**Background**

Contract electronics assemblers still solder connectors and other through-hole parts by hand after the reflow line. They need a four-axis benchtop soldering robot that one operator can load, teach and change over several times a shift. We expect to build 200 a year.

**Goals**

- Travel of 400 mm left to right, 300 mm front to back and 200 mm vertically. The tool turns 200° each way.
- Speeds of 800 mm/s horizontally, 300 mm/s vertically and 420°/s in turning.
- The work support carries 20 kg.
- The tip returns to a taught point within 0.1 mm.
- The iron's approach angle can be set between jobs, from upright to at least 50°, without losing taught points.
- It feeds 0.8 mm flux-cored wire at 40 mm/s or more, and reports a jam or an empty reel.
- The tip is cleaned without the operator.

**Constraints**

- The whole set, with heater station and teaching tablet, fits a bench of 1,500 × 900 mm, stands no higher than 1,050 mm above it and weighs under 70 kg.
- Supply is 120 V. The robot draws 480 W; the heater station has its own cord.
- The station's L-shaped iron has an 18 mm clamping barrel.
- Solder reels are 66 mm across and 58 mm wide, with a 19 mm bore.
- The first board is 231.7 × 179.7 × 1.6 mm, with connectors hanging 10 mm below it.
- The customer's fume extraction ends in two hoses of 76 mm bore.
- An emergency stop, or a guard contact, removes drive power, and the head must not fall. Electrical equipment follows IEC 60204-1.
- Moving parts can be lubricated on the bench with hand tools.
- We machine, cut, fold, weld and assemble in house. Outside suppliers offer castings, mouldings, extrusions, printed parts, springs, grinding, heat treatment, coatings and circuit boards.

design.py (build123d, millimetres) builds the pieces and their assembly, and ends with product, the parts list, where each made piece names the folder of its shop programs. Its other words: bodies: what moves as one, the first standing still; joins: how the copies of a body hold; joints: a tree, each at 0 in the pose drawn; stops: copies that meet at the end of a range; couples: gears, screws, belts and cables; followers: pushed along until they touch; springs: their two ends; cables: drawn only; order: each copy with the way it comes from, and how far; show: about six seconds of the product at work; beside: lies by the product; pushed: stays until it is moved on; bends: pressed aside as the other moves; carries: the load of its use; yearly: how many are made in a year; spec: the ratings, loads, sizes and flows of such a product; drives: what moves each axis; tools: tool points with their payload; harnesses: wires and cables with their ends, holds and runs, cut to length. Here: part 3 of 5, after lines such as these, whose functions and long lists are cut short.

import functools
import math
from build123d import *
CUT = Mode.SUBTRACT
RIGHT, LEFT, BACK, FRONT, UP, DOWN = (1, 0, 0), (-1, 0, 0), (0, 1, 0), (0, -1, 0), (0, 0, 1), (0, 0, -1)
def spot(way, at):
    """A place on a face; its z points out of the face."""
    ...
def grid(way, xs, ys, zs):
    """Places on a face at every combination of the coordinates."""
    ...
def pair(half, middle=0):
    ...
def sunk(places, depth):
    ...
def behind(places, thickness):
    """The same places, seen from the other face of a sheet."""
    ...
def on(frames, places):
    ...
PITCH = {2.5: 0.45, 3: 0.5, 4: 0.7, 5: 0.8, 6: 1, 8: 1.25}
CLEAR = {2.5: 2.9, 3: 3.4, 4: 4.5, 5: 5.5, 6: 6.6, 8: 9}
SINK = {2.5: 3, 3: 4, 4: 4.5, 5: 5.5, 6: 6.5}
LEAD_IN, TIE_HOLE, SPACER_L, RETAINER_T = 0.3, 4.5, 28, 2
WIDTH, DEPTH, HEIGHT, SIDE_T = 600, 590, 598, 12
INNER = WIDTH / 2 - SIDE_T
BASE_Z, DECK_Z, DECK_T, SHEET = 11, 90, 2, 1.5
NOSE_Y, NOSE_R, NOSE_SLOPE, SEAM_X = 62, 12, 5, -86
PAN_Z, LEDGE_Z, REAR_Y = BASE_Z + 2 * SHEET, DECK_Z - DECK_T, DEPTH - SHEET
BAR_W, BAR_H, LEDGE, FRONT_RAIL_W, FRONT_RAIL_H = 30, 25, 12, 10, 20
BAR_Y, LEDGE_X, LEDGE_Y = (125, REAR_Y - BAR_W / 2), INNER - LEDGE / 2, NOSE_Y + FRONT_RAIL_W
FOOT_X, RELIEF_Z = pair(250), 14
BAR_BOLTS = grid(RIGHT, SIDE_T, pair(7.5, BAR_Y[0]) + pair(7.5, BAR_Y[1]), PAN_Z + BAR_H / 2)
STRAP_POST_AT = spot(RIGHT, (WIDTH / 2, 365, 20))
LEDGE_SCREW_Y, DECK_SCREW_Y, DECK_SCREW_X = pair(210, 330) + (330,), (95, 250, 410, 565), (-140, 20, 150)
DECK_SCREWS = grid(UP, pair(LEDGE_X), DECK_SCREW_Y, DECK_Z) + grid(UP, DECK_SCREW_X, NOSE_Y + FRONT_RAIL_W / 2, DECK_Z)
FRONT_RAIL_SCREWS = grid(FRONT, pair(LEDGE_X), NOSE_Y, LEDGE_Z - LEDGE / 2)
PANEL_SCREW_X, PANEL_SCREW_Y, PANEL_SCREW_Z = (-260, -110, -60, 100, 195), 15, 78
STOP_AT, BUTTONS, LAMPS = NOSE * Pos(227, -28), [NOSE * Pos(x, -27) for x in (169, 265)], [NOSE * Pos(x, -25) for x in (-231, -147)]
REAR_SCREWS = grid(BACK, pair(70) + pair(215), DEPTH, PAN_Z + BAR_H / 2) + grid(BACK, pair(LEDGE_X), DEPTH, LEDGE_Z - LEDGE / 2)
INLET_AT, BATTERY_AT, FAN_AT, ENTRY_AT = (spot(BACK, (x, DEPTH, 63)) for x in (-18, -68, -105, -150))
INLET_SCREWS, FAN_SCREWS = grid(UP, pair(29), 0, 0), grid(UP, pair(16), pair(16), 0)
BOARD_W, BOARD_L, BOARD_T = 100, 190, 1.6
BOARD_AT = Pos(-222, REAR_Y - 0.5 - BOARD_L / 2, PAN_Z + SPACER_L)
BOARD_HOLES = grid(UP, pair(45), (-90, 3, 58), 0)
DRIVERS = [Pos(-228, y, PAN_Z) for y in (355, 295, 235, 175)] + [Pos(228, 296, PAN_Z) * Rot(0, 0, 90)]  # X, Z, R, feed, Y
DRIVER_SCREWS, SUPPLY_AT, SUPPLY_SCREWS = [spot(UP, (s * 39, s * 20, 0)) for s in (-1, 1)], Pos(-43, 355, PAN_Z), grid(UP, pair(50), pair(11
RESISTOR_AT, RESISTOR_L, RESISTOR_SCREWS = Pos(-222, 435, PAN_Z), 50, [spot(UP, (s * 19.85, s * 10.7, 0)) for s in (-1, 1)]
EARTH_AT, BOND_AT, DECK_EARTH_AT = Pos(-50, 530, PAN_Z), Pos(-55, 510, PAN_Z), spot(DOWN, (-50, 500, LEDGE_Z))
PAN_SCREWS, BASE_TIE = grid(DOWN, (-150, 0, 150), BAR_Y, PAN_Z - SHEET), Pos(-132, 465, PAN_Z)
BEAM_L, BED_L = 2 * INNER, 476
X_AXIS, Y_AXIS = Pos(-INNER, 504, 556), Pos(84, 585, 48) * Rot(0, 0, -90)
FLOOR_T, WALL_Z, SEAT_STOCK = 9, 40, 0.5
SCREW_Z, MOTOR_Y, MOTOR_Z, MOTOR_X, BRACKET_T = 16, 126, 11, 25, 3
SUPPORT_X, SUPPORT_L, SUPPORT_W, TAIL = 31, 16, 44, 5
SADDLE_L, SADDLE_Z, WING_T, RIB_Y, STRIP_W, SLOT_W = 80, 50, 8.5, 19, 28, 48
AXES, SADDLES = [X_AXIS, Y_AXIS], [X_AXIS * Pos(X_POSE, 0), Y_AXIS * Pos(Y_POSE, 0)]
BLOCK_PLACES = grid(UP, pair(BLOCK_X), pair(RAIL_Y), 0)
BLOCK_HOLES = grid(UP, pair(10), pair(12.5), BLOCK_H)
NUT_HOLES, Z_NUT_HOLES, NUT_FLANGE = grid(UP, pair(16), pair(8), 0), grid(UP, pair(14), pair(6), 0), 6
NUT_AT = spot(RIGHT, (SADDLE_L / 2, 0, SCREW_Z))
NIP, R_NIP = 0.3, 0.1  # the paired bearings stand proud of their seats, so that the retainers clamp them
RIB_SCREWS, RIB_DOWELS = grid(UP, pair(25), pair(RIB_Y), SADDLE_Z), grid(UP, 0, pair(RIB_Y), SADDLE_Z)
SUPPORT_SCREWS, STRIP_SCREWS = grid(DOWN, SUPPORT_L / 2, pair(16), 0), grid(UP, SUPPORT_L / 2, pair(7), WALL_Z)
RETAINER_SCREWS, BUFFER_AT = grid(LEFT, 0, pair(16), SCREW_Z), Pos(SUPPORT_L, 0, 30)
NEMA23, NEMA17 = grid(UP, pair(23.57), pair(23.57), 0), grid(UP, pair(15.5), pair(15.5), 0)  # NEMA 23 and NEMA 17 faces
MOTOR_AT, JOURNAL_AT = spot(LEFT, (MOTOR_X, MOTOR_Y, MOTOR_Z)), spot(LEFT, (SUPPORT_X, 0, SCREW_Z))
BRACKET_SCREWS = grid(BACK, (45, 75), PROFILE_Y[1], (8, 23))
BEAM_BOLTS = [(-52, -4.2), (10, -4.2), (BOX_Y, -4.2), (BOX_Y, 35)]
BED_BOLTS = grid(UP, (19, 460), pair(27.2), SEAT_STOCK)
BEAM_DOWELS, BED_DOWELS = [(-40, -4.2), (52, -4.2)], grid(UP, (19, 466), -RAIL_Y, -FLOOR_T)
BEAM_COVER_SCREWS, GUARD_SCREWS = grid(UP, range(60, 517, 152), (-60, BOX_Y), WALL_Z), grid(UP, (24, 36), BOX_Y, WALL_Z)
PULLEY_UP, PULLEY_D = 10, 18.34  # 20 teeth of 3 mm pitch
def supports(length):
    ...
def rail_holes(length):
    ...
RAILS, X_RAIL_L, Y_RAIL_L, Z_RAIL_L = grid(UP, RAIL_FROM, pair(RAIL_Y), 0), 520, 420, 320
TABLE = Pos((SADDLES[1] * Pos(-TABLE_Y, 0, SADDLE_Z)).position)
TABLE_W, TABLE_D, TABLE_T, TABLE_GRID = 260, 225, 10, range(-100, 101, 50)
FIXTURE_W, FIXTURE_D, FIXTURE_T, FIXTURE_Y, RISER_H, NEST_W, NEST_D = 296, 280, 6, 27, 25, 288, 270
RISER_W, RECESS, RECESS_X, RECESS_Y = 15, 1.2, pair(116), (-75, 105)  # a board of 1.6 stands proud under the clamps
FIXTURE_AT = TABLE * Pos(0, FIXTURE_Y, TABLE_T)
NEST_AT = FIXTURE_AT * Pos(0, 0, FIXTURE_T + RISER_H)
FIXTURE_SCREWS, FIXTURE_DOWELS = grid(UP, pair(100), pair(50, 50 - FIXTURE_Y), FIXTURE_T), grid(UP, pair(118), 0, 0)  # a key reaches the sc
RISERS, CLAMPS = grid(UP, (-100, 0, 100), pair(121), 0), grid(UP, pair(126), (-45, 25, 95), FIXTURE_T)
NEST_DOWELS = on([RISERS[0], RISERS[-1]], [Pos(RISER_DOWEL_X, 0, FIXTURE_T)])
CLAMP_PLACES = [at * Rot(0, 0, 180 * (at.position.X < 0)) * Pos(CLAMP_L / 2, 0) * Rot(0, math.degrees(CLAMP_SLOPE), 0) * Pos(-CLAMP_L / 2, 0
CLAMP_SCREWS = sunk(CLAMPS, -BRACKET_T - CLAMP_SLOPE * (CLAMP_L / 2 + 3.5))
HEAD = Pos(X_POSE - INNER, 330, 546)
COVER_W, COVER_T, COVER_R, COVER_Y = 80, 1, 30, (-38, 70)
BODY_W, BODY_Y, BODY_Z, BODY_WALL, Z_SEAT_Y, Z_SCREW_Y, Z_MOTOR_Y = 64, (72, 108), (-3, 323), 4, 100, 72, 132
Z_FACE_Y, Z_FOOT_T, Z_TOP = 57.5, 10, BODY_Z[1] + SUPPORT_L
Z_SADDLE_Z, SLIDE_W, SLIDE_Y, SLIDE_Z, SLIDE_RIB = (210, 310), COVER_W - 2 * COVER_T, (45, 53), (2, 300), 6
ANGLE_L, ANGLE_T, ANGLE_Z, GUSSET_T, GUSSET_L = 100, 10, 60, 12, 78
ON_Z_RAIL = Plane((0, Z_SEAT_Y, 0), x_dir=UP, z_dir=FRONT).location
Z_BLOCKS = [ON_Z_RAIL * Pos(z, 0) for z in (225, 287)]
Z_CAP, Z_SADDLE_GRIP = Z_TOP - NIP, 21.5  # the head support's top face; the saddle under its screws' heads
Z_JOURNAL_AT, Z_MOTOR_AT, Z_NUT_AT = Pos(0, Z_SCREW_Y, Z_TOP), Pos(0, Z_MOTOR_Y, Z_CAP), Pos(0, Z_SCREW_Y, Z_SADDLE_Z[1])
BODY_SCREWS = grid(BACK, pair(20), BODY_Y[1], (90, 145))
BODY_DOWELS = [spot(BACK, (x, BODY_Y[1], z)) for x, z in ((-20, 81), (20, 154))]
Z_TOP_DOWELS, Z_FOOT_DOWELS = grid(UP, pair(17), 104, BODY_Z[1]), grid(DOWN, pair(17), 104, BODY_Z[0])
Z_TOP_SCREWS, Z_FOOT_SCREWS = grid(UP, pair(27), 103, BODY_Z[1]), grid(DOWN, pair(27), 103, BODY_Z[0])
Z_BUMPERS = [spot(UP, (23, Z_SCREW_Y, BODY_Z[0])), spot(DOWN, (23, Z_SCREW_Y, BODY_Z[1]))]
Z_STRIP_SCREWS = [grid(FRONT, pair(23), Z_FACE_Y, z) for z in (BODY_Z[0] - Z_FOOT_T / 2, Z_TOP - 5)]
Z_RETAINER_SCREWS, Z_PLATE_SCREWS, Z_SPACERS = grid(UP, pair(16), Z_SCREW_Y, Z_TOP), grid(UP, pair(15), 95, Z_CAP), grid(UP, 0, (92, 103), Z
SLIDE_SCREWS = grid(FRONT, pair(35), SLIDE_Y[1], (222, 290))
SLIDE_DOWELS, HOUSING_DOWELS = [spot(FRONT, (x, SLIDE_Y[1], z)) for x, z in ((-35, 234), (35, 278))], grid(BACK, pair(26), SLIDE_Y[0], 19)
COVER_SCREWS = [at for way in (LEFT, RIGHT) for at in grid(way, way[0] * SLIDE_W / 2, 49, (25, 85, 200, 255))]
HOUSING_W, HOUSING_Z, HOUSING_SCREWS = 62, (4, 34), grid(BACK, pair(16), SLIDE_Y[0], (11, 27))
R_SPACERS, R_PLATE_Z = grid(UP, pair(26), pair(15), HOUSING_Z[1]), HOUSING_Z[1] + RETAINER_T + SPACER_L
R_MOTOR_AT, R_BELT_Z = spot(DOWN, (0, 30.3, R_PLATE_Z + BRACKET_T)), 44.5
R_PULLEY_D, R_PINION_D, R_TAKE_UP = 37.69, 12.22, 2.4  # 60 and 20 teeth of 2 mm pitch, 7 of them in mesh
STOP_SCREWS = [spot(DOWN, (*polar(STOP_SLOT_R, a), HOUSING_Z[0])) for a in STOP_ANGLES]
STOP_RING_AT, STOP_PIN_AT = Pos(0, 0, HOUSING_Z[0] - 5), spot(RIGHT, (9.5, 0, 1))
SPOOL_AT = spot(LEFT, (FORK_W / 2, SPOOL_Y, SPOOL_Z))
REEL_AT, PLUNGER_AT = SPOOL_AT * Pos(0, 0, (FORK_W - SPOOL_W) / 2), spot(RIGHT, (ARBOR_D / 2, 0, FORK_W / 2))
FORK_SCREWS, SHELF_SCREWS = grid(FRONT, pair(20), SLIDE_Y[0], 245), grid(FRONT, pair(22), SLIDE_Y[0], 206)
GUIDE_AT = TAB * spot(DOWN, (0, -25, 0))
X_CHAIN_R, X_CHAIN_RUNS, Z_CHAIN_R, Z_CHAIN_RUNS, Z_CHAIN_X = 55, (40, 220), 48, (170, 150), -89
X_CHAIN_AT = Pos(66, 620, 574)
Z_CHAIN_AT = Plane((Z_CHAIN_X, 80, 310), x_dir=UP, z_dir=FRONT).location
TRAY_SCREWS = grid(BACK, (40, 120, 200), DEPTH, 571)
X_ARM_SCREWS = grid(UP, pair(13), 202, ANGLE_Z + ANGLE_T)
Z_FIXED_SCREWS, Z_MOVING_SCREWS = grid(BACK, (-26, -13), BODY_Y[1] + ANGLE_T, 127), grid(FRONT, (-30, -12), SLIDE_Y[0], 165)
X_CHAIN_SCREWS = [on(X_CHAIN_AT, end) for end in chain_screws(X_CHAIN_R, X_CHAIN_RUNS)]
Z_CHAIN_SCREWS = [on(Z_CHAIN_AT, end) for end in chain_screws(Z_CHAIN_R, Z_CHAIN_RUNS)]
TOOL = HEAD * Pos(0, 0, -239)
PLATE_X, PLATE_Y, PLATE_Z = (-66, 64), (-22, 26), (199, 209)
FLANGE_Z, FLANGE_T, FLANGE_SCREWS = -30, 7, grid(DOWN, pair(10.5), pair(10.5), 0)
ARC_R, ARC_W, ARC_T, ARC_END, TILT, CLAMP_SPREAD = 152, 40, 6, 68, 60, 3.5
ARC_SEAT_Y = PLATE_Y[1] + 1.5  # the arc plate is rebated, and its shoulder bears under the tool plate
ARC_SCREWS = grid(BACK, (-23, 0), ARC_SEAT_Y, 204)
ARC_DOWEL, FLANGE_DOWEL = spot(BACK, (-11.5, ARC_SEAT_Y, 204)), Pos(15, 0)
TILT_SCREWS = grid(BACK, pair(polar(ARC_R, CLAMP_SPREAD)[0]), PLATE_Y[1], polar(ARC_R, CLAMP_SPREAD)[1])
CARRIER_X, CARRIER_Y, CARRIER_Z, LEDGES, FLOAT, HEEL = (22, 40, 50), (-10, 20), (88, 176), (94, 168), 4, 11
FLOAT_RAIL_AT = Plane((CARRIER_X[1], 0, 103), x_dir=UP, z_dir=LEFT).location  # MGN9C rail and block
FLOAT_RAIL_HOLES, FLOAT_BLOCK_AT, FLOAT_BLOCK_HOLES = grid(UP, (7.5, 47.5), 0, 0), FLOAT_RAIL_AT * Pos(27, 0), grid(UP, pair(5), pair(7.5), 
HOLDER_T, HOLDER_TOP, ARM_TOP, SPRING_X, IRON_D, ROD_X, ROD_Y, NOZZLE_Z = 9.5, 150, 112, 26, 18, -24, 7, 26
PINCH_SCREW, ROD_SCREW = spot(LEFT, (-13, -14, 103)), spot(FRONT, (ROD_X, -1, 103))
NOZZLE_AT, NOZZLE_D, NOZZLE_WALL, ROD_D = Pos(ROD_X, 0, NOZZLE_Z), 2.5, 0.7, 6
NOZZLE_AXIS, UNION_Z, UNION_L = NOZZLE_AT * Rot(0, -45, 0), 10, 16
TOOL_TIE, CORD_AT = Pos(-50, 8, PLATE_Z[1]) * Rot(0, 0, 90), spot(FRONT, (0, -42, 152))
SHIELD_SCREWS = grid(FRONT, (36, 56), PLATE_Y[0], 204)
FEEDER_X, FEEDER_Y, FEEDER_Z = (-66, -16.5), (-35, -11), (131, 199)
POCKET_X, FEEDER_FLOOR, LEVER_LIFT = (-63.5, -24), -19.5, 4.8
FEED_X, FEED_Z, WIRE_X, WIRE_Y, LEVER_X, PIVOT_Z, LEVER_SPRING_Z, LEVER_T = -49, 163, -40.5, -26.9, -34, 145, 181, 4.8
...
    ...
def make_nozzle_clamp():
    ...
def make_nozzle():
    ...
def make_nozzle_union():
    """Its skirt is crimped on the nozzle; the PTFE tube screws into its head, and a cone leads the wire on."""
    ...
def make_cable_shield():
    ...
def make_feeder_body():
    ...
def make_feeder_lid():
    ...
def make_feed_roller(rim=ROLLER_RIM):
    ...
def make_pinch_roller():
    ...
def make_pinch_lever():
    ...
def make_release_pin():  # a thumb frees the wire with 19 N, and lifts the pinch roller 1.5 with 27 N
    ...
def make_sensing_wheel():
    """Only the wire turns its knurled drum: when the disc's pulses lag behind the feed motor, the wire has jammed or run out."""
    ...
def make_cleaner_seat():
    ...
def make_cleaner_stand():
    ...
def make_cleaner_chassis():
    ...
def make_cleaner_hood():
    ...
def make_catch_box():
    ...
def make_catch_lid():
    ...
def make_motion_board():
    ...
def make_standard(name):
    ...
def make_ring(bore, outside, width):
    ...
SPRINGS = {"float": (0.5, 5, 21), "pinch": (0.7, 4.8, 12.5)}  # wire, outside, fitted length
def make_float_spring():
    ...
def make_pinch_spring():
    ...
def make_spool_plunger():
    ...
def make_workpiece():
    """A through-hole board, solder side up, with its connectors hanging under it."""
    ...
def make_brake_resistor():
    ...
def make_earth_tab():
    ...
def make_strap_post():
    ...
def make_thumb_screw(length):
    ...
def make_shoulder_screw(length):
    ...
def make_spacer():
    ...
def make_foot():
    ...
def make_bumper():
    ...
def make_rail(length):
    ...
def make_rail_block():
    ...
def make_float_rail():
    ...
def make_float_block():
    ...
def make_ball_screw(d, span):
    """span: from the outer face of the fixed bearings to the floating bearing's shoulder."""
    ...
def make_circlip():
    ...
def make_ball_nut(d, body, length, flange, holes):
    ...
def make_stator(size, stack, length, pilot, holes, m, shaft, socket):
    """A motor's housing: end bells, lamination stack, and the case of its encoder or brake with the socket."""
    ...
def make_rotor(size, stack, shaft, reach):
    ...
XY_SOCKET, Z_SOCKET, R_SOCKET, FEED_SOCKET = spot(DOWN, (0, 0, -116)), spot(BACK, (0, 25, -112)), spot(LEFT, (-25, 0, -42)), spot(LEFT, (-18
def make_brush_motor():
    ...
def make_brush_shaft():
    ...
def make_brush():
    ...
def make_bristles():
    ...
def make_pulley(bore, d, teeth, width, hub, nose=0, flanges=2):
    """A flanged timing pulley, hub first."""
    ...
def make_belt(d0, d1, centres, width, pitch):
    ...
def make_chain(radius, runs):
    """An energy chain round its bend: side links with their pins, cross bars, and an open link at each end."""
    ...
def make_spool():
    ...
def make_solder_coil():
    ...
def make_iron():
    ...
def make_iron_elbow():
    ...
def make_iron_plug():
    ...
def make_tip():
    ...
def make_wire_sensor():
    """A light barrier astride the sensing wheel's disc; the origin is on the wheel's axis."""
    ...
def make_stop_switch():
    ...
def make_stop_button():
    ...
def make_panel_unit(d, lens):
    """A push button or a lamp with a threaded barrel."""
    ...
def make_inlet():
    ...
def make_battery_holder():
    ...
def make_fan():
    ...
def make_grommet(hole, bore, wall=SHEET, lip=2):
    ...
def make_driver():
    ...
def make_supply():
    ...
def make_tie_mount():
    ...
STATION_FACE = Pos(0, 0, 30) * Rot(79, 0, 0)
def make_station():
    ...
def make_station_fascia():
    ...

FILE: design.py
def make_station_display():
    with BuildPart() as p:
        prism("z", (0, 1), oblong(pair(29), (40, 62), 4))
        for xs, half in (((-25, -17), 6), ((-13, 25), 9)):  # windows of the lamps and the digits
            slab(xs, pair(half, 51), (0.6, 1), CUT)
    return p.part


def make_tablet():
    with BuildPart() as p:
        prism("z", (-TABLET_T, 0), oblong(pair(TABLET_W / 2), pair(TABLET_H / 2), 8))
        slab(pair(TABLET_W / 2 - 11), (18 - TABLET_H / 2, TABLET_H / 2 - 15), (-0.5, 0), CUT)
        drilled([Pos(0, TABLET_H / 2 - 7)], 3, 0.5)
    return p.part


def make_tablet_cradle():
    with BuildPart() as p:
        edge, back = TABLET_H / 2, -TABLET_T - 8
        prism("z", (back, -TABLET_T), oblong((-50, 75), pair(edge + 7), 4))
        for s, xs in ((1, (20, 95)), (-1, (-35, 110))):
            prism("x", xs, [(s * edge, back), (s * (edge + 8), back, 2), (s * (edge + 8), 4, 2), (s * (edge - 6), 4), (s * (edge - 6), 0), (s * edge, 0)])
        prism("z", (0, 4), [(32, edge - 6), (45, edge - 13, 6), (70, edge - 13, 6), (83, edge - 6)])
        for side, inward in ((-35, 1), (110, -1)):  # the lower lip dips at the tablet's button
            prism("z", (0, 4), [(side, 6 - edge), (side, 16 - edge, 3), (side + 46 * inward, 16 - edge, 3), (side + 53 * inward, 6 - edge)])
        boss(36, back - 10, back, [Pos(0, -10)])
    return p.part


def arm_frame(start, end):
    """x toward the next joint as seen from above, z up."""
    return Plane(start, x_dir=(end.X - start.X, end.Y - start.Y, 0), z_dir=UP).location


LOWER_ARM_AT, UPPER_ARM_AT = arm_frame(ARM_FOOT, ARM_ELBOW), arm_frame(ARM_ELBOW, ARM_WRIST)


def make_arm_foot():
    with BuildPart() as p:
        prism("z", (0, 6), oblong((-70, 30), pair(45), 15))
        drilled(grid(UP, pair(36, -20), pair(32), 6), CLEAR[6], 6)  # for the bolts through the bench
    return p.part


def make_lower_arm():
    with BuildPart() as p:
        x, _, z = (LOWER_ARM_AT.inverse() * Pos(ARM_ELBOW)).position
        prism("y", pair(16), [(0, 8), (42, 8), (x / 2 + 20, z / 2 - 12, 300), (x, z - 48), (x, z - 14), (x / 2, z / 2 + 12, 300), (0, 24)])
        boss(44, 6, 34)
        boss(44, z - 52, z, [Pos(x, 0)])
    return p.part


def make_upper_arm():
    with BuildPart() as p:
        x, _, z = (UPPER_ARM_AT.inverse() * Pos(ARM_WRIST)).position
        prism("y", pair(19), [(-24, 0), (30, 0), (x - 14, z - 26, 8), (x - 22, z + 18, 8), (x / 2 - 30, z / 2 + 24, 200), (-24, 52, 14)])
        boss(46, 0, 20)
        with Locations((x, 0, z)):
            Sphere(17)
        boss(18, x - 25, x, [spot(RIGHT, (0, 0, z))])
    return p.part


def make_hose_clip():
    with BuildPart() as p:
        turned(oblong((PORT_D + 3, PORT_D + 4.4), (10, 19)))
        boss(8, -10, 10, [spot(RIGHT, (0, -PORT_D / 2 - 5.6, 14.5))])
    return p.part


def make_fume_duct():  # the hose runs on to the extractor on the floor
    with BuildPart() as p:
        cuff, wall, rib = DUCT_CUFF, PORT_D + 3, PORT_D + 6
        bend = [Pos(0, DUCT_R, cuff) * Rot(-a, 0, 0) * Pos(0, -DUCT_R, 0) for a in range(0, 91, 10)]
        for d, mode in ((wall, Mode.ADD), (PORT_D - 0.08, CUT)):
            boss(d, 2, cuff, mode=mode)
            with BuildSketch(Plane.XY.offset(cuff)):
                Circle(d / 2)
            revolve(axis=Axis((0, DUCT_R, cuff), LEFT), revolution_arc=90, mode=mode)
            boss(d, 0, DUCT_L, bend[-1:], mode)
            if mode != CUT:
                boss(rib, -1, 1, bend[1:-1] + [bend[-1] * Pos(0, 0, z) for z in range(4, DUCT_L, 8)])
    return p.part


# ================================================================ Places of the standard parts

SUPPORTS = on(X_AXIS, supports(BEAM_L)) + on(Y_AXIS, supports(BED_L))
JOURNALS = on(AXES, [JOURNAL_AT]) + [HEAD * Z_JOURNAL_AT]
SPANS = [BEAM_L - 47, BED_L - 47, Z_TOP - BODY_Z[0]]
THRUST_BEARINGS, END_BEARINGS = on(JOURNALS, grid(UP, 0, 0, (-14, -7))), [at * Pos(0, 0, -span - 7) for at, span in zip(JOURNALS, SPANS)]
R_BEARINGS = [HEAD * Pos(0, 0, z) for z in (6, 27)]
MOTORS, BLOCKS = on(AXES, [MOTOR_AT]), on(SADDLES, BLOCK_PLACES) + on(HEAD, Z_BLOCKS)
SCREW_PULLEYS, MOTOR_PULLEYS = sunk(JOURNALS, -PULLEY_UP), sunk(MOTORS, SUPPORT_X - MOTOR_X - PULLEY_UP)
Z_PULLEY_AT, R_PINION_AT, R_PULLEY_AT = HEAD * Z_MOTOR_AT * Pos(0, 0, PULLEY_UP + NIP), HEAD * R_MOTOR_AT * Pos(0, 0, 6), HEAD * Pos(0, 0, HOUSING_Z[1])
ROLLER_AT = TOOL * FEED_MOTOR_AT * Pos(0, 0, FEEDER_Y[1] - WIRE_Y)
SIDES = ((LEFT, -1), (RIGHT, 1))


def on_flat(hubs, shaft, z, length):
    return on(hubs, [spot(RIGHT, (shaft / 2 - 0.5 + length, 0, z))])


STANDARD = {
    "Cross bar bolt": ("ISO4762 M6x16", [spot(way, (s * (WIDTH / 2 - SINK[6]), at.position.Y, at.position.Z)) for way, s in SIDES for at in BAR_BOLTS]),
    "Beam bolt": ("ISO4762 M5x16", on(X_AXIS, [spot(way, (INNER + s * (WIDTH / 2 - SINK[5]), y, z)) for way, s in SIDES for y, z in BEAM_BOLTS])),
    "Side plate dowel": ("ISO2338 5x16", sunk([spot(way, (-s * INNER, y, z)) for way, s in SIDES[::-1] for y, z in SIDE_DOWELS], 7.5)),
    "Bed dowel": ("ISO2338 5x16", sunk(on(Y_AXIS, BED_DOWELS), 8)),
    "Ledge screw": ("ISO4762 M4x18", [at for way, s in SIDES for at in grid(way, s * (LEDGE - INNER), LEDGE_SCREW_Y, LEDGE_Z - LEDGE / 2)]),
    "Front ledge screw": ("ISO4762 M4x12", sunk(FRONT_RAIL_SCREWS, SINK[4])),
    "Pan nut": ("CLINCH M3", behind(PAN_NUTS, SHEET) + grid(UP, PANEL_SCREW_X, PANEL_SCREW_Y, PAN_Z)),
    "Pan screw": ("ISO7380 M4x8", PAN_SCREWS),
    "Earth stud": ("STUD M4x12", sunk([EARTH_AT, BOND_AT], SHEET) + sunk([DECK_EARTH_AT], DECK_T)),
    "Earth nut": ("ISO10511 M4", sunk([EARTH_AT], -1) + sunk([BOND_AT], -3) + sunk([DECK_EARTH_AT], -0.8)),  # each bears on its terminals
    "Panel nut": ("CLINCH M3", grid(FRONT, PANEL_SCREW_X, NOSE_Y - SHEET, PANEL_SCREW_Z)),
    "Panel top screw": ("ISO4762 M3x16", grid(BACK, PANEL_SCREW_X, LEDGE_Y, PANEL_SCREW_Z)),
    "Panel bottom screw": ("ISO7380 M3x6", grid(DOWN, PANEL_SCREW_X, PANEL_SCREW_Y, BASE_Z)),
    "Button nut": ("ISO4035 M12x1", behind(BUTTONS, SHEET)),
    "Lamp nut": ("ISO4035 M8x1", behind(LAMPS, SHEET)),
    "Rear panel screw": ("ISO7380 M4x8", REAR_SCREWS),
    "Inlet nut": ("CLINCH M3", behind(on(INLET_AT, INLET_SCREWS), SHEET)),
    "Inlet screw": ("ISO7380 M3x8", sunk(on(INLET_AT, INLET_SCREWS), -3)),
    "Fan screw": ("ISO4762 M3x16", on(FAN_AT, FAN_SCREWS)),
    "Fan nut": ("ISO4032 M3", behind(on(FAN_AT, FAN_SCREWS), SHEET + 10)),
    "Driver screw": ("ISO7380 M3x6", sunk(on(DRIVERS, DRIVER_SCREWS), -2)),
    "Supply screw": ("ISO7380 M3x6", sunk(on(SUPPLY_AT, SUPPLY_SCREWS), -2)),
    "Resistor screw": ("ISO7380 M3x6", sunk(on(RESISTOR_AT, RESISTOR_SCREWS), -2)),
    "Board screw": ("ISO7380 M3x6", sunk(on(BOARD_AT, BOARD_HOLES), -BOARD_T)),
    "Deck nut": ("CLINCH M4", behind(on(CLEANER, SEAT_SCREWS + SEAT_TURNED), DECK_T)),
    "Blanking screw": ("ISO7380 M4x6", on(CLEANER, SEAT_TURNED)),
    "Deck screw": ("ISO7380 M3x8", DECK_SCREWS),
    "X rail screw": ("ISO4762 M3x12", sunk(on(on(X_AXIS, RAILS), rail_holes(X_RAIL_L)), -5.5)),
    "Y rail screw": ("ISO4762 M3x12", sunk(on(on(Y_AXIS, RAILS), rail_holes(Y_RAIL_L)), -5.5)),
    "Z rail screw": ("ISO4762 M3x12", sunk(on(HEAD * ON_Z_RAIL, rail_holes(Z_RAIL_L)), -5.5)),
    "Saddle screw": ("ISO4762 M3x12", sunk(on(BLOCKS[:8], BLOCK_HOLES), -WING_T)),
    "Z saddle screw": ("ISO4762 M3x25", sunk(on(BLOCKS[8:], BLOCK_HOLES), -Z_SADDLE_GRIP)),
    "Saddle dowel": ("ISO2338 3x12", sunk(on(SADDLES, RIB_DOWELS), 6)),
    "Flange screw": ("ISO4762 M3x8", sunk(on(on(SADDLES, [NUT_AT]), NUT_HOLES) + on(HEAD * Z_NUT_AT, Z_NUT_HOLES), -NUT_FLANGE / 2)),
    "Support screw": ("ISO4762 M5x12", sunk(on(SUPPORTS, SUPPORT_SCREWS), SINK[5] - FLOOR_T)),
    "Retainer screw, thread lock": ("ISO7380 M3x8", sunk(on(SUPPORTS[::2], RETAINER_SCREWS) + on(HEAD, Z_RETAINER_SCREWS), -BRACKET_T)),
    "Z plate screw, thread lock": ("ISO7380 M3x8", sunk(on(HEAD, Z_PLATE_SCREWS), -BRACKET_T)),
    "Journal nut, thread lock": ("ISO4035 M8x1", sunk(JOURNALS, -4)),
    "Journal set screw, thread lock": ("ISO4026 M3x5", on_flat(SCREW_PULLEYS, 6.35, 3, 5)),
    "Motor set screw, thread lock": ("ISO4026 M3x5", on_flat(MOTOR_PULLEYS, 6.35, 3, 5) + on_flat([Z_PULLEY_AT, R_PINION_AT], 5, 3, 5)),
    "Bracket screw, thread lock": ("ISO4762 M4x8", sunk(on(AXES, BRACKET_SCREWS), -BRACKET_T)),
    "XY motor screw, thread lock": ("ISO7380 M4x8", sunk(on(MOTORS, NEMA23), -BRACKET_T)),
    "ZR motor screw, thread lock": ("ISO7380 M3x6", sunk(on(on(HEAD, [Z_MOTOR_AT, R_MOTOR_AT]), NEMA17), -BRACKET_T)),
    "Bed bolt": ("ISO4762 M5x16", on(Y_AXIS, BED_BOLTS)),
    "Beam cover screw": ("ISO7380 M3x8", sunk(on(X_AXIS, BEAM_COVER_SCREWS), -DECK_T)),
    "Guard screw": ("ISO7380 M3x8", sunk(on(X_AXIS, GUARD_SCREWS), -DECK_T - SHEET)),
    "Slot cover screw": ("ISO7380 M3x8", sunk(on(SUPPORTS, STRIP_SCREWS), -DECK_T)),
    "Rib screw": ("ISO4762 M4x12", sunk(on(SADDLES, RIB_SCREWS), SINK[4] - TABLE_T)),
    "Fixture dowel": ("ISO2338 5x16", on(TABLE, FIXTURE_DOWELS)),
    "Fixture screw": ("ISO4762 M4x12", on(FIXTURE_AT, FIXTURE_SCREWS)),
    "Nest dowel": ("ISO2338 5x35", sunk(on(FIXTURE_AT, NEST_DOWELS), FIXTURE_T)),
    "Riser screw": ("ISO4762 M4x35", sunk(on(NEST_AT, RISERS), 1 - FIXTURE_T)),
    "Tray nut": ("CLINCH M3", behind(X_CHAIN_SCREWS[0], SHEET)),
    "Tray screw": ("ISO7380 M4x8", sunk(TRAY_SCREWS, -SHEET)),
    "X chain screw": ("ISO7380 M3x6", sunk(X_CHAIN_SCREWS[0] + X_CHAIN_SCREWS[1], -SHEET)),
    "Z chain screw": ("ISO7380 M3x6", sunk(on(HEAD, Z_CHAIN_SCREWS[0] + Z_CHAIN_SCREWS[1]), -SHEET)),
    "Chain bracket screw, thread lock": ("ISO7380 M4x10", sunk(on(HEAD, X_ARM_SCREWS + Z_FIXED_SCREWS + Z_MOVING_SCREWS), -BRACKET_T)),
    "Z body screw": ("ISO4762 M4x18", sunk(on(HEAD, BODY_SCREWS), -ANGLE_T)),
    "Z body dowel": ("ISO2338 3x12", sunk(on(HEAD, BODY_DOWELS + Z_TOP_DOWELS + Z_FOOT_DOWELS), 6)),
    "Slide dowel": ("ISO2338 3x12", sunk(on(HEAD, SLIDE_DOWELS), 6)),
    "Housing dowel": ("ISO2338 3x12", sunk(on(HEAD, HOUSING_DOWELS), 6)),
    "Tool plate dowel": ("ISO2338 3x12", sunk(on(TOOL, [ARC_DOWEL, FLANGE_DOWEL * Pos(0, 0, PLATE_Z[1])]), 7.5)),
    "R stop pin": ("ISO2338 4x10", sunk([HEAD * STOP_PIN_AT], 5.5)),
    "Z support screw": ("ISO4762 M4x12", sunk(on(HEAD, Z_TOP_SCREWS + Z_FOOT_SCREWS), -5.5)),
    "Z slot cover screw": ("ISO7380 M3x6", sunk(on(HEAD, Z_STRIP_SCREWS[0] + Z_STRIP_SCREWS[1]), -SHEET)),
    "Belt cover screw": ("ISO7380 M3x6", sunk(on(HEAD, Z_SPACERS), -BRACKET_T - SPACER_L - 1)),
    "Slide screw": ("ISO4762 M4x16", sunk(on(HEAD, SLIDE_SCREWS), SLIDE_Y[0] - SLIDE_Y[1])),
    "Head cover screw": ("ISO7380 M3x6", sunk(on(HEAD, COVER_SCREWS), -COVER_T)),
    "Fork screw": ("ISO7380 M3x8", sunk(on(HEAD, FORK_SCREWS), -SHEET)),
    "Fork nut": ("CLINCH M6", behind([HEAD * SPOOL_AT], SHEET)),
    "Shelf screw": ("ISO7380 M3x8", sunk(on(HEAD, SHELF_SCREWS), -SHEET)),
    "Guide nut": ("ISO4035 M6", behind([HEAD * GUIDE_AT], SHEET)),
    "Housing screw": ("ISO4762 M4x12", sunk(on(HEAD, HOUSING_SCREWS), -3.5)),
    "R plate screw": ("ISO4762 M3x8", sunk(on(HEAD, R_SPACERS), HOUSING_Z[1] - R_PLATE_Z - BRACKET_T)),
    "Spindle nut, thread lock": ("ISO4035 M12x1", sunk([R_PULLEY_AT], -21)),
    "Spindle set screw, thread lock": ("ISO4026 M3x5", on_flat([R_PULLEY_AT], 15, 6, 5)),
    "Tool plate screw": ("ISO4762 M4x12", sunk(on(TOOL, FLANGE_SCREWS), PLATE_Z[0] + SINK[4])),
    "Arc plate screw": ("ISO4762 M4x12", sunk(on(TOOL, ARC_SCREWS), ARC_SEAT_Y - PLATE_Y[1] - ARC_T)),
    "Tilt washer": ("ISO7089 M4", sunk(on(TOOL, TILT_SCREWS), -ARC_T)),
    "Tilt clamp screw": ("ISO4762 M4x12", sunk(on(TOOL, TILT_SCREWS), -ARC_T - 0.8)),
    "Float rail screw": ("ISO4762 M3x12", sunk(on(TOOL * FLOAT_RAIL_AT, FLOAT_RAIL_HOLES), -3)),
    "Holder screw, thread lock": ("ISO4762 M3x12", sunk(on(TOOL * FLOAT_BLOCK_AT, FLOAT_BLOCK_HOLES), -HOLDER_T)),
    "Float stop screw": ("ISO7380 M3x25", [TOOL * Pos(SPRING_X, 0, CARRIER_Z[1])]),
    "Iron clamp screw": ("ISO4762 M4x20", [TOOL * PINCH_SCREW]),
    "Rod set screw": ("ISO4026 M3x4", [TOOL * NOZZLE_AT * spot(BACK, (0, ROD_Y + 7, 0))]),
    "Shield screw": ("ISO7380 M3x6", sunk(on(TOOL, SHIELD_SCREWS), -SHEET)),
    "Feeder screw": ("ISO4762 M3x12", sunk(on(TOOL, FEEDER_SCREWS), -6)),

    "Feed motor screw": ("ISO4762 M2.5x8", sunk(on(TOOL * FEED_MOTOR_AT, FEED_MOTOR_HOLES), -5.5)),
    "Roller set screw, thread lock": ("ISO4026 M3x5", on_flat([ROLLER_AT], 5, -5.7, 5)),
    "Pinch adjusting screw, thread lock": ("ISO4026 M6x6", sunk([TOOL * LEVER_SPRING_AT], -SPRINGS["pinch"][2] - 6)),
    "Sensor screw": ("ISO4762 M3x12", sunk([TOOL * WHEEL_AT * SENSOR_LUG], -6)),
    "Feeder lid screw": ("ISO7380 M3x6", sunk(on(TOOL, LID_SCREWS), -1)),
    "Seat screw": ("ISO7380 M4x10", sunk(on(CLEANER, SEAT_SCREWS), -SEAT_T)),
    "Stand screw": ("ISO4762 M4x6", sunk(on(CLEANER, STAND_SCREWS), -SHEET)),
    "Stand nut": ("CLINCH M3", behind(on(CLEANER, CHASSIS_SCREWS), SHEET)),
    "Chassis screw": ("ISO7380 M3x6", sunk(on(CLEANER, CHASSIS_SCREWS), -SHEET)),
    "Chassis nut": ("CLINCH M3", behind(on(CLEANER, HOOD_SCREWS), 1 + SHEET)),
    "Hood screw": ("ISO7380 M3x6", on(CLEANER, HOOD_SCREWS)),
    "Hood nut": ("CLINCH M3", behind(on(CLEANER, CATCH_SCREWS), 2)),
    "Catch box nut": ("CLINCH M3", behind(on(CLEANER, CATCH_LID_SCREWS), 2)),
    "Catch lid screw": ("ISO7380 M3x6", on(CLEANER, CATCH_LID_SCREWS)),
    "Brush motor screw": ("ISO4762 M2.5x6", sunk(on(on(CLEANER, BRUSHES), BRUSH_MOTOR_HOLES), -SHEET)),
    "Brush set screw, thread lock": ("ISO4026 M3x4", on_flat(on(CLEANER, BRUSH_HUBS), 4, BRUSH_SCREW_Z, 4)),
    "Fume plate screw": ("ISO7380 M4x8", [at for way, s in SIDES for at in grid(way, s * (SHEET - INNER), FUME_SCREW_Y, FUME_SCREW_Z)]),
}


def standard(name):
    size, places = STANDARD[name]
    return placed(make_standard(size), places)


def placed(piece, places):
    return [at * piece for at in places]


if __name__ == "__main__":
    belt_lean = math.degrees(math.atan2(SCREW_Z - MOTOR_Z, MOTOR_Y))
    assembly = Compound(children=[
        Pos(-INNER, 0) * make_left_side_plate(),  # Left side plate-1
        Pos(INNER, 0) * make_right_side_plate(),  # Right side plate-1
        Pos(0, BAR_Y[0], PAN_Z) * make_front_cross_bar(),  # Front cross bar-1
        Pos(0, BAR_Y[1], PAN_Z) * make_rear_cross_bar(),  # Rear cross bar-1
        *placed(make_deck_ledge(), grid(UP, pair(LEDGE_X), 0, LEDGE_Z - LEDGE / 2)),  # Deck ledge
        Pos(0, NOSE_Y, LEDGE_Z) * make_front_ledge(),  # Front ledge-1
        Location() * make_bottom_pan(),  # Bottom pan-1
        *placed(make_foot(), grid(UP, FOOT_X, BAR_Y, 0)),  # Foot
        Location() * make_control_panel(),  # Control panel-1
        Location() * make_lamp_panel(),  # Lamp panel-1
        Location() * make_rear_panel(),  # Rear panel-1
        Location() * make_deck(),  # Deck-1
        Pos(Y_AXIS.position.X, 331.5, DECK_Z) * make_slot_edging(),  # Slot edging-1
        STOP_AT * make_stop_switch(),  # Emergency stop switch-1
        STOP_AT * make_stop_button(),  # Emergency stop button-1
        *placed(make_ring(22, 29, 6), behind([STOP_AT], SHEET)),  # Stop ring nut
        *placed(make_panel_unit(12, 3.5), BUTTONS),  # Push button
        *placed(make_panel_unit(8, 3), LAMPS),  # Lamp
        INLET_AT * make_inlet(),  # Mains inlet-1
        BATTERY_AT * make_battery_holder(),  # Encoder battery holder-1
        *placed(make_ring(18, 23, 4), behind([BATTERY_AT], SHEET)),  # Holder ring nut
        *placed(make_fan(), behind([FAN_AT], SHEET)),  # Fan
        ENTRY_AT * make_grommet(30, 24),  # Entry grommet-1
        SUPPLY_AT * make_supply(),  # Power supply-1
        RESISTOR_AT * make_brake_resistor(),  # Brake resistor-1
        DECK_EARTH_AT * make_earth_tab(),  # Earth tab-1
        *placed(make_driver(), DRIVERS),  # Driver
        BOARD_AT * make_motion_board(),  # Motion board-1
        *placed(make_spacer(), sunk(on(BOARD_AT, BOARD_HOLES), SPACER_L) + on(HEAD, sunk(Z_SPACERS, -BRACKET_T) + sunk(R_SPACERS, -RETAINER_T))),  # Spacer
        *placed(make_tie_mount(), TIE_MOUNTS.values()),  # Tie mount
        X_AXIS * make_beam(),  # Beam-1
        Y_AXIS * make_y_bed(),  # Y bed-1
        *placed(make_rail(X_RAIL_L), on(X_AXIS, RAILS)),  # X rail
        *placed(make_rail(Y_RAIL_L), on(Y_AXIS, RAILS)),  # Y rail
        HEAD * ON_Z_RAIL * make_rail(Z_RAIL_L),  # Z rail-1
        *placed(make_rail_block(), BLOCKS),  # Rail block
        *placed(make_saddle(), SADDLES),  # Saddle
        *placed(make_bearing_support(), SUPPORTS),  # Bearing support
        *placed(make_bearing_retainer(), JOURNALS),  # Bearing retainer
        *placed(make_buffer(), on(SUPPORTS, [BUFFER_AT])),  # Buffer
        *placed(make_bumper(), on(HEAD, Z_BUMPERS)),  # Bumper
        JOURNALS[0] * make_ball_screw(12, SPANS[0]),  # X ball screw-1
        JOURNALS[1] * make_ball_screw(12, SPANS[1]),  # Y ball screw-1
        JOURNALS[2] * make_ball_screw(10, SPANS[2]),  # Z ball screw-1
        *placed(make_ball_nut(12, 24, 30, 44, NUT_HOLES), on(SADDLES, [NUT_AT])),  # Ball nut
        HEAD * Z_NUT_AT * make_ball_nut(10, 20, 20, 37, Z_NUT_HOLES),  # Z ball nut-1
        *placed(make_ring(8, 12.5, 7), THRUST_BEARINGS),  # Fixed bearing inner
        *placed(make_ring(12.6, 22, 7), THRUST_BEARINGS),  # Fixed bearing outer
        *placed(make_ring(8, 12.5, 7), END_BEARINGS),  # Journal bearing inner
        *placed(make_ring(12.6, 22, 7), END_BEARINGS),  # Journal bearing outer
        *placed(make_circlip(), END_BEARINGS),  # Circlip
        *placed(make_screw_collar(), JOURNALS),  # Screw collar
        *placed(make_pulley(6.35, PULLEY_D, 20, 10, 16), SCREW_PULLEYS + MOTOR_PULLEYS),  # Pulley
        *placed(make_belt(PULLEY_D, PULLEY_D, math.hypot(MOTOR_Y, SCREW_Z - MOTOR_Z), 9, 3), on(SCREW_PULLEYS[:2], [Pos(0, 0, 7.5) * Rot(0, 0, belt_lean)])),  # Belt
        *placed(make_motor_bracket(), AXES),  # Motor bracket
        *placed(make_stator(56.4, 90, 112, 38.1, NEMA23, 4, 6.35, XY_SOCKET), MOTORS),  # XY motor
        *placed(make_rotor(56.4, 90, 6.35, 21), MOTORS),  # XY rotor
        X_AXIS * make_beam_cover(),  # Beam cover-1
        X_AXIS * make_beam_front_cover(),  # Beam front cover-1
        X_AXIS * make_belt_guard(),  # Belt guard-1
        X_AXIS * make_x_slot_cover(),  # X slot cover-1
        Y_AXIS * make_y_slot_cover(),  # Y slot cover-1
        Location() * make_chain_tray(),  # Chain tray-1
        X_CHAIN_AT * make_chain(X_CHAIN_R, X_CHAIN_RUNS),  # X cable chain-1
        TABLE * make_table(),  # Table-1
        FIXTURE_AT * make_fixture_base(),  # Fixture base-1
        *placed(make_fixture_riser(), sunk(on(NEST_AT, RISERS), RISER_H)),  # Fixture riser
        NEST_AT * make_fixture_nest(),  # Fixture nest-1
        NEST_AT * Pos(0, 0, FIXTURE_T - RECESS) * make_workpiece(),  # Workpiece-1
        *placed(make_board_clamp(), on(NEST_AT, CLAMP_PLACES)),  # Board clamp
        *placed(make_thumb_screw(8), on(NEST_AT, CLAMP_SCREWS) + on(TOOL, [ROD_SCREW * Pos(0, 0, 3), NOZZLE_AT * spot(FRONT, (0, -9.25, 0))]) + on(CLEANER, CATCH_SCREWS)),  # Thumb screw
        HEAD * make_x_carriage(),  # X carriage-1
        HEAD * make_x_chain_arm(),  # X chain arm-1
        HEAD * make_z_chain_anchor(),  # Z chain anchor-1
        HEAD * make_z_body(),  # Z body-1
        HEAD * make_z_head_support(),  # Z head support-1
        HEAD * make_z_foot_support(),  # Z foot support-1
        HEAD * make_z_slot_cover(),  # Z slot cover-1
        HEAD * make_z_motor_plate(),  # Z motor plate-1
        HEAD * make_z_belt_cover(),  # Z belt cover-1
        HEAD * Z_MOTOR_AT * make_stator(42, 70, 120, 22, NEMA17, 3, 5, Z_SOCKET),  # Z motor-1
        HEAD * Z_MOTOR_AT * make_rotor(42, 70, 5, 24),  # Z rotor-1
        HEAD * R_MOTOR_AT * make_rotor(42, 60, 5, 24),  # R rotor-1
        Z_PULLEY_AT * make_pulley(5, PULLEY_D, 20, 10, 16),  # Z motor pulley-1
        SCREW_PULLEYS[2] * Pos(0, 0, 7.5) * Rot(0, 0, 90) * make_belt(PULLEY_D, PULLEY_D, Z_MOTOR_Y - Z_SCREW_Y, 9, 3),  # Z belt-1
        HEAD * Z_CHAIN_AT * make_chain(Z_CHAIN_R, Z_CHAIN_RUNS),  # Z cable chain-1
        HEAD * make_z_saddle(),  # Z saddle-1
        HEAD * make_z_slide_plate(),  # Z slide plate-1
        HEAD * make_z_chain_arm(),  # Z chain arm-1
        HEAD * make_head_cover(),  # Head cover-1
        HEAD * make_head_shelf(),  # Head shelf-1
        HEAD * make_spool_fork(),  # Spool fork-1
        HEAD * SPOOL_AT * make_spool_shaft(),  # Spool shaft-1
        HEAD * REEL_AT * make_spool(),  # Spool-1
        HEAD * REEL_AT * make_solder_coil(),  # Solder coil-1
        HEAD * SPOOL_AT * PLUNGER_AT * make_spool_plunger(),  # Spool plunger-1
        *placed(make_wire_guide(), [HEAD * GUIDE_AT, TOOL * FEEDER_GUIDES[0]]),  # Wire guide
        TOOL * FEEDER_GUIDES[1] * make_outlet_guide(),  # Outlet guide-1
        HEAD * make_r_housing(),  # R housing-1
        R_PULLEY_AT * make_r_retainer(),  # R retainer-1
        *placed(make_ring(15, 19.2, 7), R_BEARINGS),  # R bearing inner
        *placed(make_ring(19.3, 28, 7), R_BEARINGS),  # R bearing outer
        R_BEARINGS[0] * Pos(0, 0, 7) * make_r_outer_spacer(),  # R outer spacer-1
        R_BEARINGS[0] * Pos(0, 0, 7) * make_r_inner_spacer(),  # R inner spacer-1
        HEAD * make_r_spindle(),  # R spindle-1
        HEAD * STOP_RING_AT * make_r_stop_ring(),  # R stop ring-1
        R_PULLEY_AT * make_pulley(15, R_PULLEY_D, 60, 10, 26, 3),  # R spindle pulley-1
        R_PINION_AT * make_pulley(5, R_PINION_D, 20, 10, 14, flanges=1),  # R motor pulley-1
        HEAD * Pos(0, 0, R_BELT_Z) * Rot(0, 0, 90) * make_belt(R_PULLEY_D, R_PINION_D, R_MOTOR_AT.position.Y, 9, 2),  # R belt-1
        HEAD * make_r_motor_plate(),  # R motor plate-1
        HEAD * R_MOTOR_AT * make_stator(42, 60, 74, 22, NEMA17, 3, 5, R_SOCKET),  # R motor-1
        TOOL * make_tool_plate(),  # Tool plate-1
        TOOL * make_cable_shield(),  # Cable shield-1
        TOOL * make_arc_plate(),  # Arc plate-1
        TOOL * make_iron_carrier(),  # Iron carrier-1
        TOOL * FLOAT_RAIL_AT * make_float_rail(),  # Float rail-1
        TOOL * FLOAT_BLOCK_AT * make_float_block(),  # Float block-1
        TOOL * Pos(SPRING_X, 0, HOLDER_TOP - 3) * make_float_spring(),  # Float spring-1
        TOOL * make_iron_holder(),  # Iron holder-1
        TOOL * make_iron(),  # Iron-1
        TOOL * make_iron_elbow(),  # Iron elbow-1
        TOOL * CORD_AT * make_iron_plug(),  # Iron plug-1
        TOOL * make_tip(),  # Tip cartridge-1
        TOOL * NOZZLE_AT * Pos(0, ROD_Y, -8) * make_nozzle_rod(),  # Nozzle rod-1
        TOOL * NOZZLE_AT * make_nozzle_clamp(),  # Nozzle clamp-1
        TOOL * NOZZLE_AXIS * Pos(0, 0, -26) * make_nozzle(),  # Nozzle-1
        TOOL * NOZZLE_AXIS * Pos(0, 0, UNION_Z) * make_nozzle_union(),  # Nozzle union-1
        TOOL * make_feeder_body(),  # Feeder body-1
        TOOL * make_feeder_lid(),  # Feeder lid-1
        TOOL * FEED_MOTOR_AT * make_stator(28, 32, 62, 22, FEED_MOTOR_HOLES, 2.5, 5, FEED_SOCKET),  # Feed motor-1
        TOOL * FEED_MOTOR_AT * make_rotor(28, 32, 5, 19),  # Feed motor shaft-1
        ROLLER_AT * make_feed_roller(),  # Feed roller-1
        TOOL * LEVER_AT * make_pinch_lever(),  # Pinch lever-1
        TOOL * PINCH_AT * make_pinch_roller(),  # Pinch roller-1
        *placed(make_shoulder_screw(5), on(TOOL, [LEVER_AT, PINCH_AT]) + on(HEAD, STOP_SCREWS)),  # Shoulder screw, thread lock
        TOOL * RELEASE_AT * make_release_pin(),  # Release pin-1
        TOOL * LEVER_SPRING_AT * make_pinch_spring(),  # Pinch spring-1
        TOOL * WHEEL_AT * make_sensing_wheel(),  # Sensing wheel-1
        TOOL * WHEEL_AT * make_shoulder_screw(12),  # Sensing wheel axle, thread lock-1
        TOOL * WHEEL_AT * make_wire_sensor(),  # Wire sensor-1
        TOOL * SENSOR_PORT * make_grommet(8, 6, POCKET_X[0] - FEEDER_X[0], 0.5),  # Sensor grommet-1
        CLEANER * make_cleaner_seat(),  # Cleaner seat-1
        CLEANER * make_cleaner_stand(),  # Cleaner stand-1
        CLEANER * make_cleaner_chassis(),  # Cleaner chassis-1
        CLEANER * make_cleaner_hood(),  # Cleaner hood-1
        CLEANER * make_catch_box(),  # Catch box-1
        CLEANER * make_catch_lid(),  # Catch lid-1
        CLEANER * CLEANER_CORD_AT * make_grommet(8, 4),  # Cleaner grommet-1
        *placed(make_brush_motor(), on(CLEANER, BRUSHES)),  # Brush motor
        *placed(make_brush_shaft(), on(CLEANER, BRUSH_SHAFTS)),  # Brush motor shaft
        *placed(make_brush(), on(CLEANER, BRUSH_HUBS)),  # Brush
        *placed(make_bristles(), on(CLEANER, BRUSH_HUBS)),  # Bristles
        Pos(0, FUME_Y, FUME_Z) * make_fume_plate(),  # Fume plate-1
        *placed(make_fume_collar(), FUME_PORTS),  # Fume collar
        *placed(make_fume_duct(), DUCTS),  # Fume duct
        *placed(make_hose_clip(), FUME_PORTS),  # Hose clip
        STATION_AT * make_station(),  # Heater station-1
        STATION_AT * STATION_FACE * make_station_fascia(),  # Station fascia-1
        STATION_AT * STATION_FACE * make_station_display(),  # Station display-1
        LOWER_ARM_AT * make_arm_foot(),  # Tablet arm foot-1
        LOWER_ARM_AT * make_lower_arm(),  # Tablet lower arm-1
        UPPER_ARM_AT * make_upper_arm(),  # Tablet upper arm-1
        TABLET_AT * make_tablet_cradle(),  # Tablet cradle-1
        TABLET_AT * make_tablet(),  # Tablet-1
        *standard("Cross bar bolt"),  # Cross bar bolt
        *standard("Beam bolt"),  # Beam bolt
        *standard("Side plate dowel"),  # Side plate dowel
        *placed(make_strap_post(), [STRAP_POST_AT]),  # Wrist strap post
        *standard("Ledge screw"),  # Ledge screw
        *standard("Front ledge screw"),  # Front ledge screw
        *standard("Pan nut"),  # Pan nut
        *standard("Pan screw"),  # Pan screw
        *standard("Earth stud"),  # Earth stud
        *standard("Earth nut"),  # Earth nut
        *standard("Panel nut"),  # Panel nut
        *standard("Panel top screw"),  # Panel top screw
        *standard("Panel bottom screw"),  # Panel bottom screw
        *standard("Button nut"),  # Button nut
        *standard("Lamp nut"),  # Lamp nut
        *standard("Rear panel screw"),  # Rear panel screw
        *standard("Inlet nut"),  # Inlet nut
        *standard("Inlet screw"),  # Inlet screw
        *standard("Fan screw"),  # Fan screw
        *standard("Fan nut"),  # Fan nut
        *standard("Driver screw"),  # Driver screw
        *standard("Supply screw"),  # Supply screw
        *standard("Resistor screw"),  # Resistor screw
        *standard("Board screw"),  # Board screw
        *standard("Deck nut"),  # Deck nut
        *standard("Blanking screw"),  # Blanking screw
        *standard("Deck screw"),  # Deck screw
        *standard("X rail screw"),  # X rail screw
        *standard("Y rail screw"),  # Y rail screw
        *standard("Z rail screw"),  # Z rail screw
        *standard("Saddle screw"),  # Saddle screw
        *standard("Z saddle screw"),  # Z saddle screw
        *standard("Saddle dowel"),  # Saddle dowel
        *standard("Flange screw"),  # Flange screw
        *standard("Support screw"),  # Support screw
        *standard("Retainer screw, thread lock"),  # Retainer screw, thread lock
        *standard("Journal nut, thread lock"),  # Journal nut, thread lock
        *standard("Journal set screw, thread lock"),  # Journal set screw, thread lock
        *standard("Motor set screw, thread lock"),  # Motor set screw, thread lock
        *standard("Bracket screw, thread lock"),  # Bracket screw, thread lock
        *standard("XY motor screw, thread lock"),  # XY motor screw, thread lock
        *standard("ZR motor screw, thread lock"),  # ZR motor screw, thread lock
        *standard("Z plate screw, thread lock"),  # Z plate screw, thread lock
        *standard("Bed bolt"),  # Bed bolt
        *standard("Bed dowel"),  # Bed dowel
        *standard("Beam cover screw"),  # Beam cover screw
        *standard("Guard screw"),  # Guard screw
        *standard("Slot cover screw"),  # Slot cover screw
        *standard("Rib screw"),  # Rib screw
        *standard("Fixture dowel"),  # Fixture dowel
        *standard("Fixture screw"),  # Fixture screw
        *standard("Riser screw"),  # Riser screw
        *standard("Nest dowel"),  # Nest dowel
        *standard("Tray nut"),  # Tray nut
        *standard("Tray screw"),  # Tray screw
        *standard("X chain screw"),  # X chain screw
        *standard("Z chain screw"),  # Z chain screw
        *standard("Chain bracket screw, thread lock"),  # Chain bracket screw, thread lock
        *standard("Z body screw"),  # Z body screw
        *standard("Z body dowel"),  # Z body dowel
        *standard("Z support screw"),  # Z support screw
        *standard("Z slot cover screw"),  # Z slot cover screw
        *standard("Belt cover screw"),  # Belt cover screw
        *standard("Slide screw"),  # Slide screw
        *standard("Slide dowel"),  # Slide dowel
        *standard("Head cover screw"),  # Head cover screw
        *standard("Fork screw"),  # Fork screw
        *standard("Fork nut"),  # Fork nut
        *standard("Shelf screw"),  # Shelf screw
        *standard("Guide nut"),  # Guide nut
        *standard("Housing screw"),  # Housing screw
        *standard("Housing dowel"),  # Housing dowel
        *standard("R plate screw"),  # R plate screw
        *standard("Spindle nut, thread lock"),  # Spindle nut, thread lock
        *standard("Spindle set screw, thread lock"),  # Spindle set screw, thread lock
        *standard("Tool plate screw"),  # Tool plate screw
        *standard("Tool plate dowel"),  # Tool plate dowel
        *standard("R stop pin"),  # R stop pin
        *standard("Arc plate screw"),  # Arc plate screw
        *standard("Tilt washer"),  # Tilt washer
        *standard("Tilt clamp screw"),  # Tilt clamp screw
        *standard("Float rail screw"),  # Float rail screw
        *standard("Holder screw, thread lock"),  # Holder screw, thread lock
        *standard("Float stop screw"),  # Float stop screw
        *standard("Iron clamp screw"),  # Iron clamp screw
        *standard("Rod set screw"),  # Rod set screw
        *standard("Shield screw"),  # Shield screw
        *standard("Feeder screw"),  # Feeder screw
        *standard("Feed motor screw"),  # Feed motor screw
        *standard("Roller set screw, thread lock"),  # Roller set screw, thread lock
        *standard("Pinch adjusting screw, thread lock"),  # Pinch adjusting screw, thread lock
        *standard("Sensor screw"),  # Sensor screw
        *standard("Feeder lid screw"),  # Feeder lid screw
        *standard("Seat screw"),  # Seat screw
        *standard("Stand screw"),  # Stand screw
        *standard("Stand nut"),  # Stand nut
        *standard("Chassis screw"),  # Chassis screw
        *standard("Chassis nut"),  # Chassis nut
        *standard("Hood screw"),  # Hood screw
        *standard("Hood nut"),  # Hood nut
        *standard("Catch box nut"),  # Catch box nut
        *standard("Catch lid screw"),  # Catch lid screw
        *standard("Brush motor screw"),  # Brush motor screw
        *standard("Brush set screw, thread lock"),  # Brush set screw, thread lock
        *standard("Fume plate screw"),  # Fume plate screw
    ])


# ================================================================ Product

def point(frame, x=0, y=0, z=0):
    return [round(v, 3) for v in (frame * Pos(x, y, z)).position]


def toward(frame, way=UP):
    return [round(v, 4) for v in (frame * Pos(way)).position - frame.position]


def copies(name, first, last=None):
    return [f"{name}-{k}" for k in range(first, (last or first) + 1)]


def share(name, k=1, of=1):
    """The copies of a standard part, or the k-th of several equal sets of them."""
    count = len(STANDARD[name][1]) // of
    return copies(name, (k - 1) * count + 1, k * count)


def every(*names):
    return [copy for name in names for copy in (share(name) if name in STANDARD else copies(name, 1))]


def made(material, finish, *names, **more):
    return {name: {"folder": name.lower().replace(" ", "_"), "material": material, "finish": finish, **more} for name in names}


def bought(name, material, finish, grams, threads=()):
    return {"bought": name, "material": material, "finish": finish, "grams": grams, **({"threads": list(threads)} if threads else {})}


def thread(places, d, depth, male=False, pitch=None):
    return [{"male": male, "d": d, "pitch": pitch or PITCH[d], "from": point(at), "to": point(at, z=-depth)} for at in places]


def stud(d, length, z=0, pitch=None):
    return thread([Pos(0, 0, z)], d, length, True, pitch)


def hub_thread(hub, bore, z):
    return thread([spot(RIGHT, (hub / 2, 0, z))], 3, (hub - bore) / 2)


ALU, PROFILE_ALU, SHEET_ALU, STEEL, STAINLESS = "aluminium 6061-T6", "aluminium 6063-T6", "aluminium 5052-H32", "steel DC01", "stainless steel 304"
BLUE, YELLOW, BLACK, ANODISED = "#12307e paint", "#f2cf3c paint", "#1b1b1d paint", "#1b1b1d anodised"
GUIDE, FLOAT_GUIDE = "profile rail MGN15 with MGN15C blocks, light preload Z1", "profile rail MGN9 with MGN9C block"
XY_SCREW, Z_SCREW = "ball screw 12 x 20 lead, C5, finished ends", "ball screw 10 x 10 lead, C5, finished ends"
SCREW_PAIR = "sealed angular contact ball bearing 708, 8 x 22 x 7, matched for light preload"
R_PAIR = "sealed angular contact ball bearing 71902, 15 x 28 x 7, matched for light preload"
XY_MOTOR = "NEMA 23 brushless servo motor 48 V 200 W, 0.64 N m at 3000 rpm, 5.2 A, with multi-turn absolute encoder"
Z_MOTOR = "NEMA 17 brushless servo motor 48 V 100 W, 0.32 N m at 3000 rpm, 2.8 A, with multi-turn absolute encoder and 24 V spring brake 0.4 N m"
R_MOTOR = "NEMA 17 closed-loop stepper motor 0.72 N m 2 A with multi-turn absolute encoder"
FEED_MOTOR, BRUSH_MOTOR = "NEMA 11 stepper gear motor 5:1, 0.4 N m 0.7 A", "DC gear motor 22 mm 48 V 3 W 600 rpm with suppression capacitors"
BRUSH = "steel wire roller brush 25 x 21, bore 4"
STOP, IRON = "emergency stop switch 22 mm, two NC contacts, twist release", "L-shaped soldering iron 29 V 260 W with sensor and tip cartridge"
STATION, ARM, SOLDER = "soldering station 120 V 300 W with fuse, thermostat and thermal cut-out", "jointed tablet arm with spring clip cradle", "spool of flux-cored solder 0.8 mm"

PIECES = {
    **made(ALU, BLUE, "Left side plate", "Right side plate"),
    **made("mild steel S235", "zinc steel", "Front cross bar", "Rear cross bar"),
    **made(STEEL, "zinc steel", "Bottom pan", "Rear panel", "Bearing retainer", "Motor bracket", "Z motor plate", "R retainer", "R motor plate"),
    **made(STEEL, BLUE, "Control panel", "Cleaner chassis", "Cleaner hood"),
    **made(STEEL, YELLOW, "Lamp panel", "Head cover"),
    **made(STEEL, BLACK, "Z slot cover", "X chain arm", "Z chain anchor", "Z chain arm", "Head shelf", "Spool fork"),
    **made(STEEL, "blackened steel", "Board clamp"),
    **made(STEEL, "#3c3d40 paint", "Z belt cover"),
    **made(SHEET_ALU, "#3c3d40 paint", "Belt guard"),
    **made(SHEET_ALU, ANODISED, "Beam cover", "Beam front cover", "X slot cover"),
    **made(PROFILE_ALU, ANODISED, "Beam"),
    **made(PROFILE_ALU, "aluminium", "Y bed", "Z body"),
    **made(ALU, ANODISED, "Fixture base", "Fixture riser", "Fixture nest", "X carriage", "Z head support", "Z slide plate", "Spool shaft"),
    **made(ALU, "aluminium", "Deck ledge", "Front ledge", "Saddle", "Bearing support", "Table", "Z foot support", "Z saddle", "R housing", "Tool plate",
           "Arc plate", "Iron carrier", "Iron holder", "Nozzle clamp"),
    **made(ALU, "aluminium", "Feeder body", threads=thread(FEEDER_GUIDES, 6, 6)),
    **made(STAINLESS, "stainless steel", "Deck", "Y slot cover", "Chain tray", "Fume plate", "Fume collar", "Cable shield", "Feeder lid", "Nozzle", "Nozzle union", "Nozzle rod",
           "Cleaner seat", "Cleaner stand", "Catch box", "Catch lid", "R stop ring"),
    **made("stainless steel 303", "stainless steel", "R spindle", "R outer spacer", "R inner spacer", "Screw collar"),
    **made("stainless steel 303", "stainless steel", "Release pin", threads=stud(3, 3.2, -1.5)),
    **made("tool steel O1", "blackened steel", "Feed roller"),
    **made("brass C360", "brass", "Pinch roller", "Sensing wheel"),
    **made("brass C360", "brass", "Pinch lever", threads=thread([Pos(0, RELEASE_R, LEVER_T + 0.1)], 3, LEVER_T)),
    **made("brass C360", "brass", "Wire guide", "Outlet guide", threads=stud(6, 6.5, -1.5)),
    **made("spring steel", "steel", "Float spring", "Pinch spring"),
    **made("rubber NBR", "black rubber", "Buffer"),
    **made("PET", "#c79a2a plastic", "Slot edging"),
    **made("FR4", "green", "Motion board"),
    "Foot": bought("rubber foot 30 x 12.5 with M8 stud", "rubber", "black rubber", 20, stud(8, 11.5, PAN_Z + 10)),
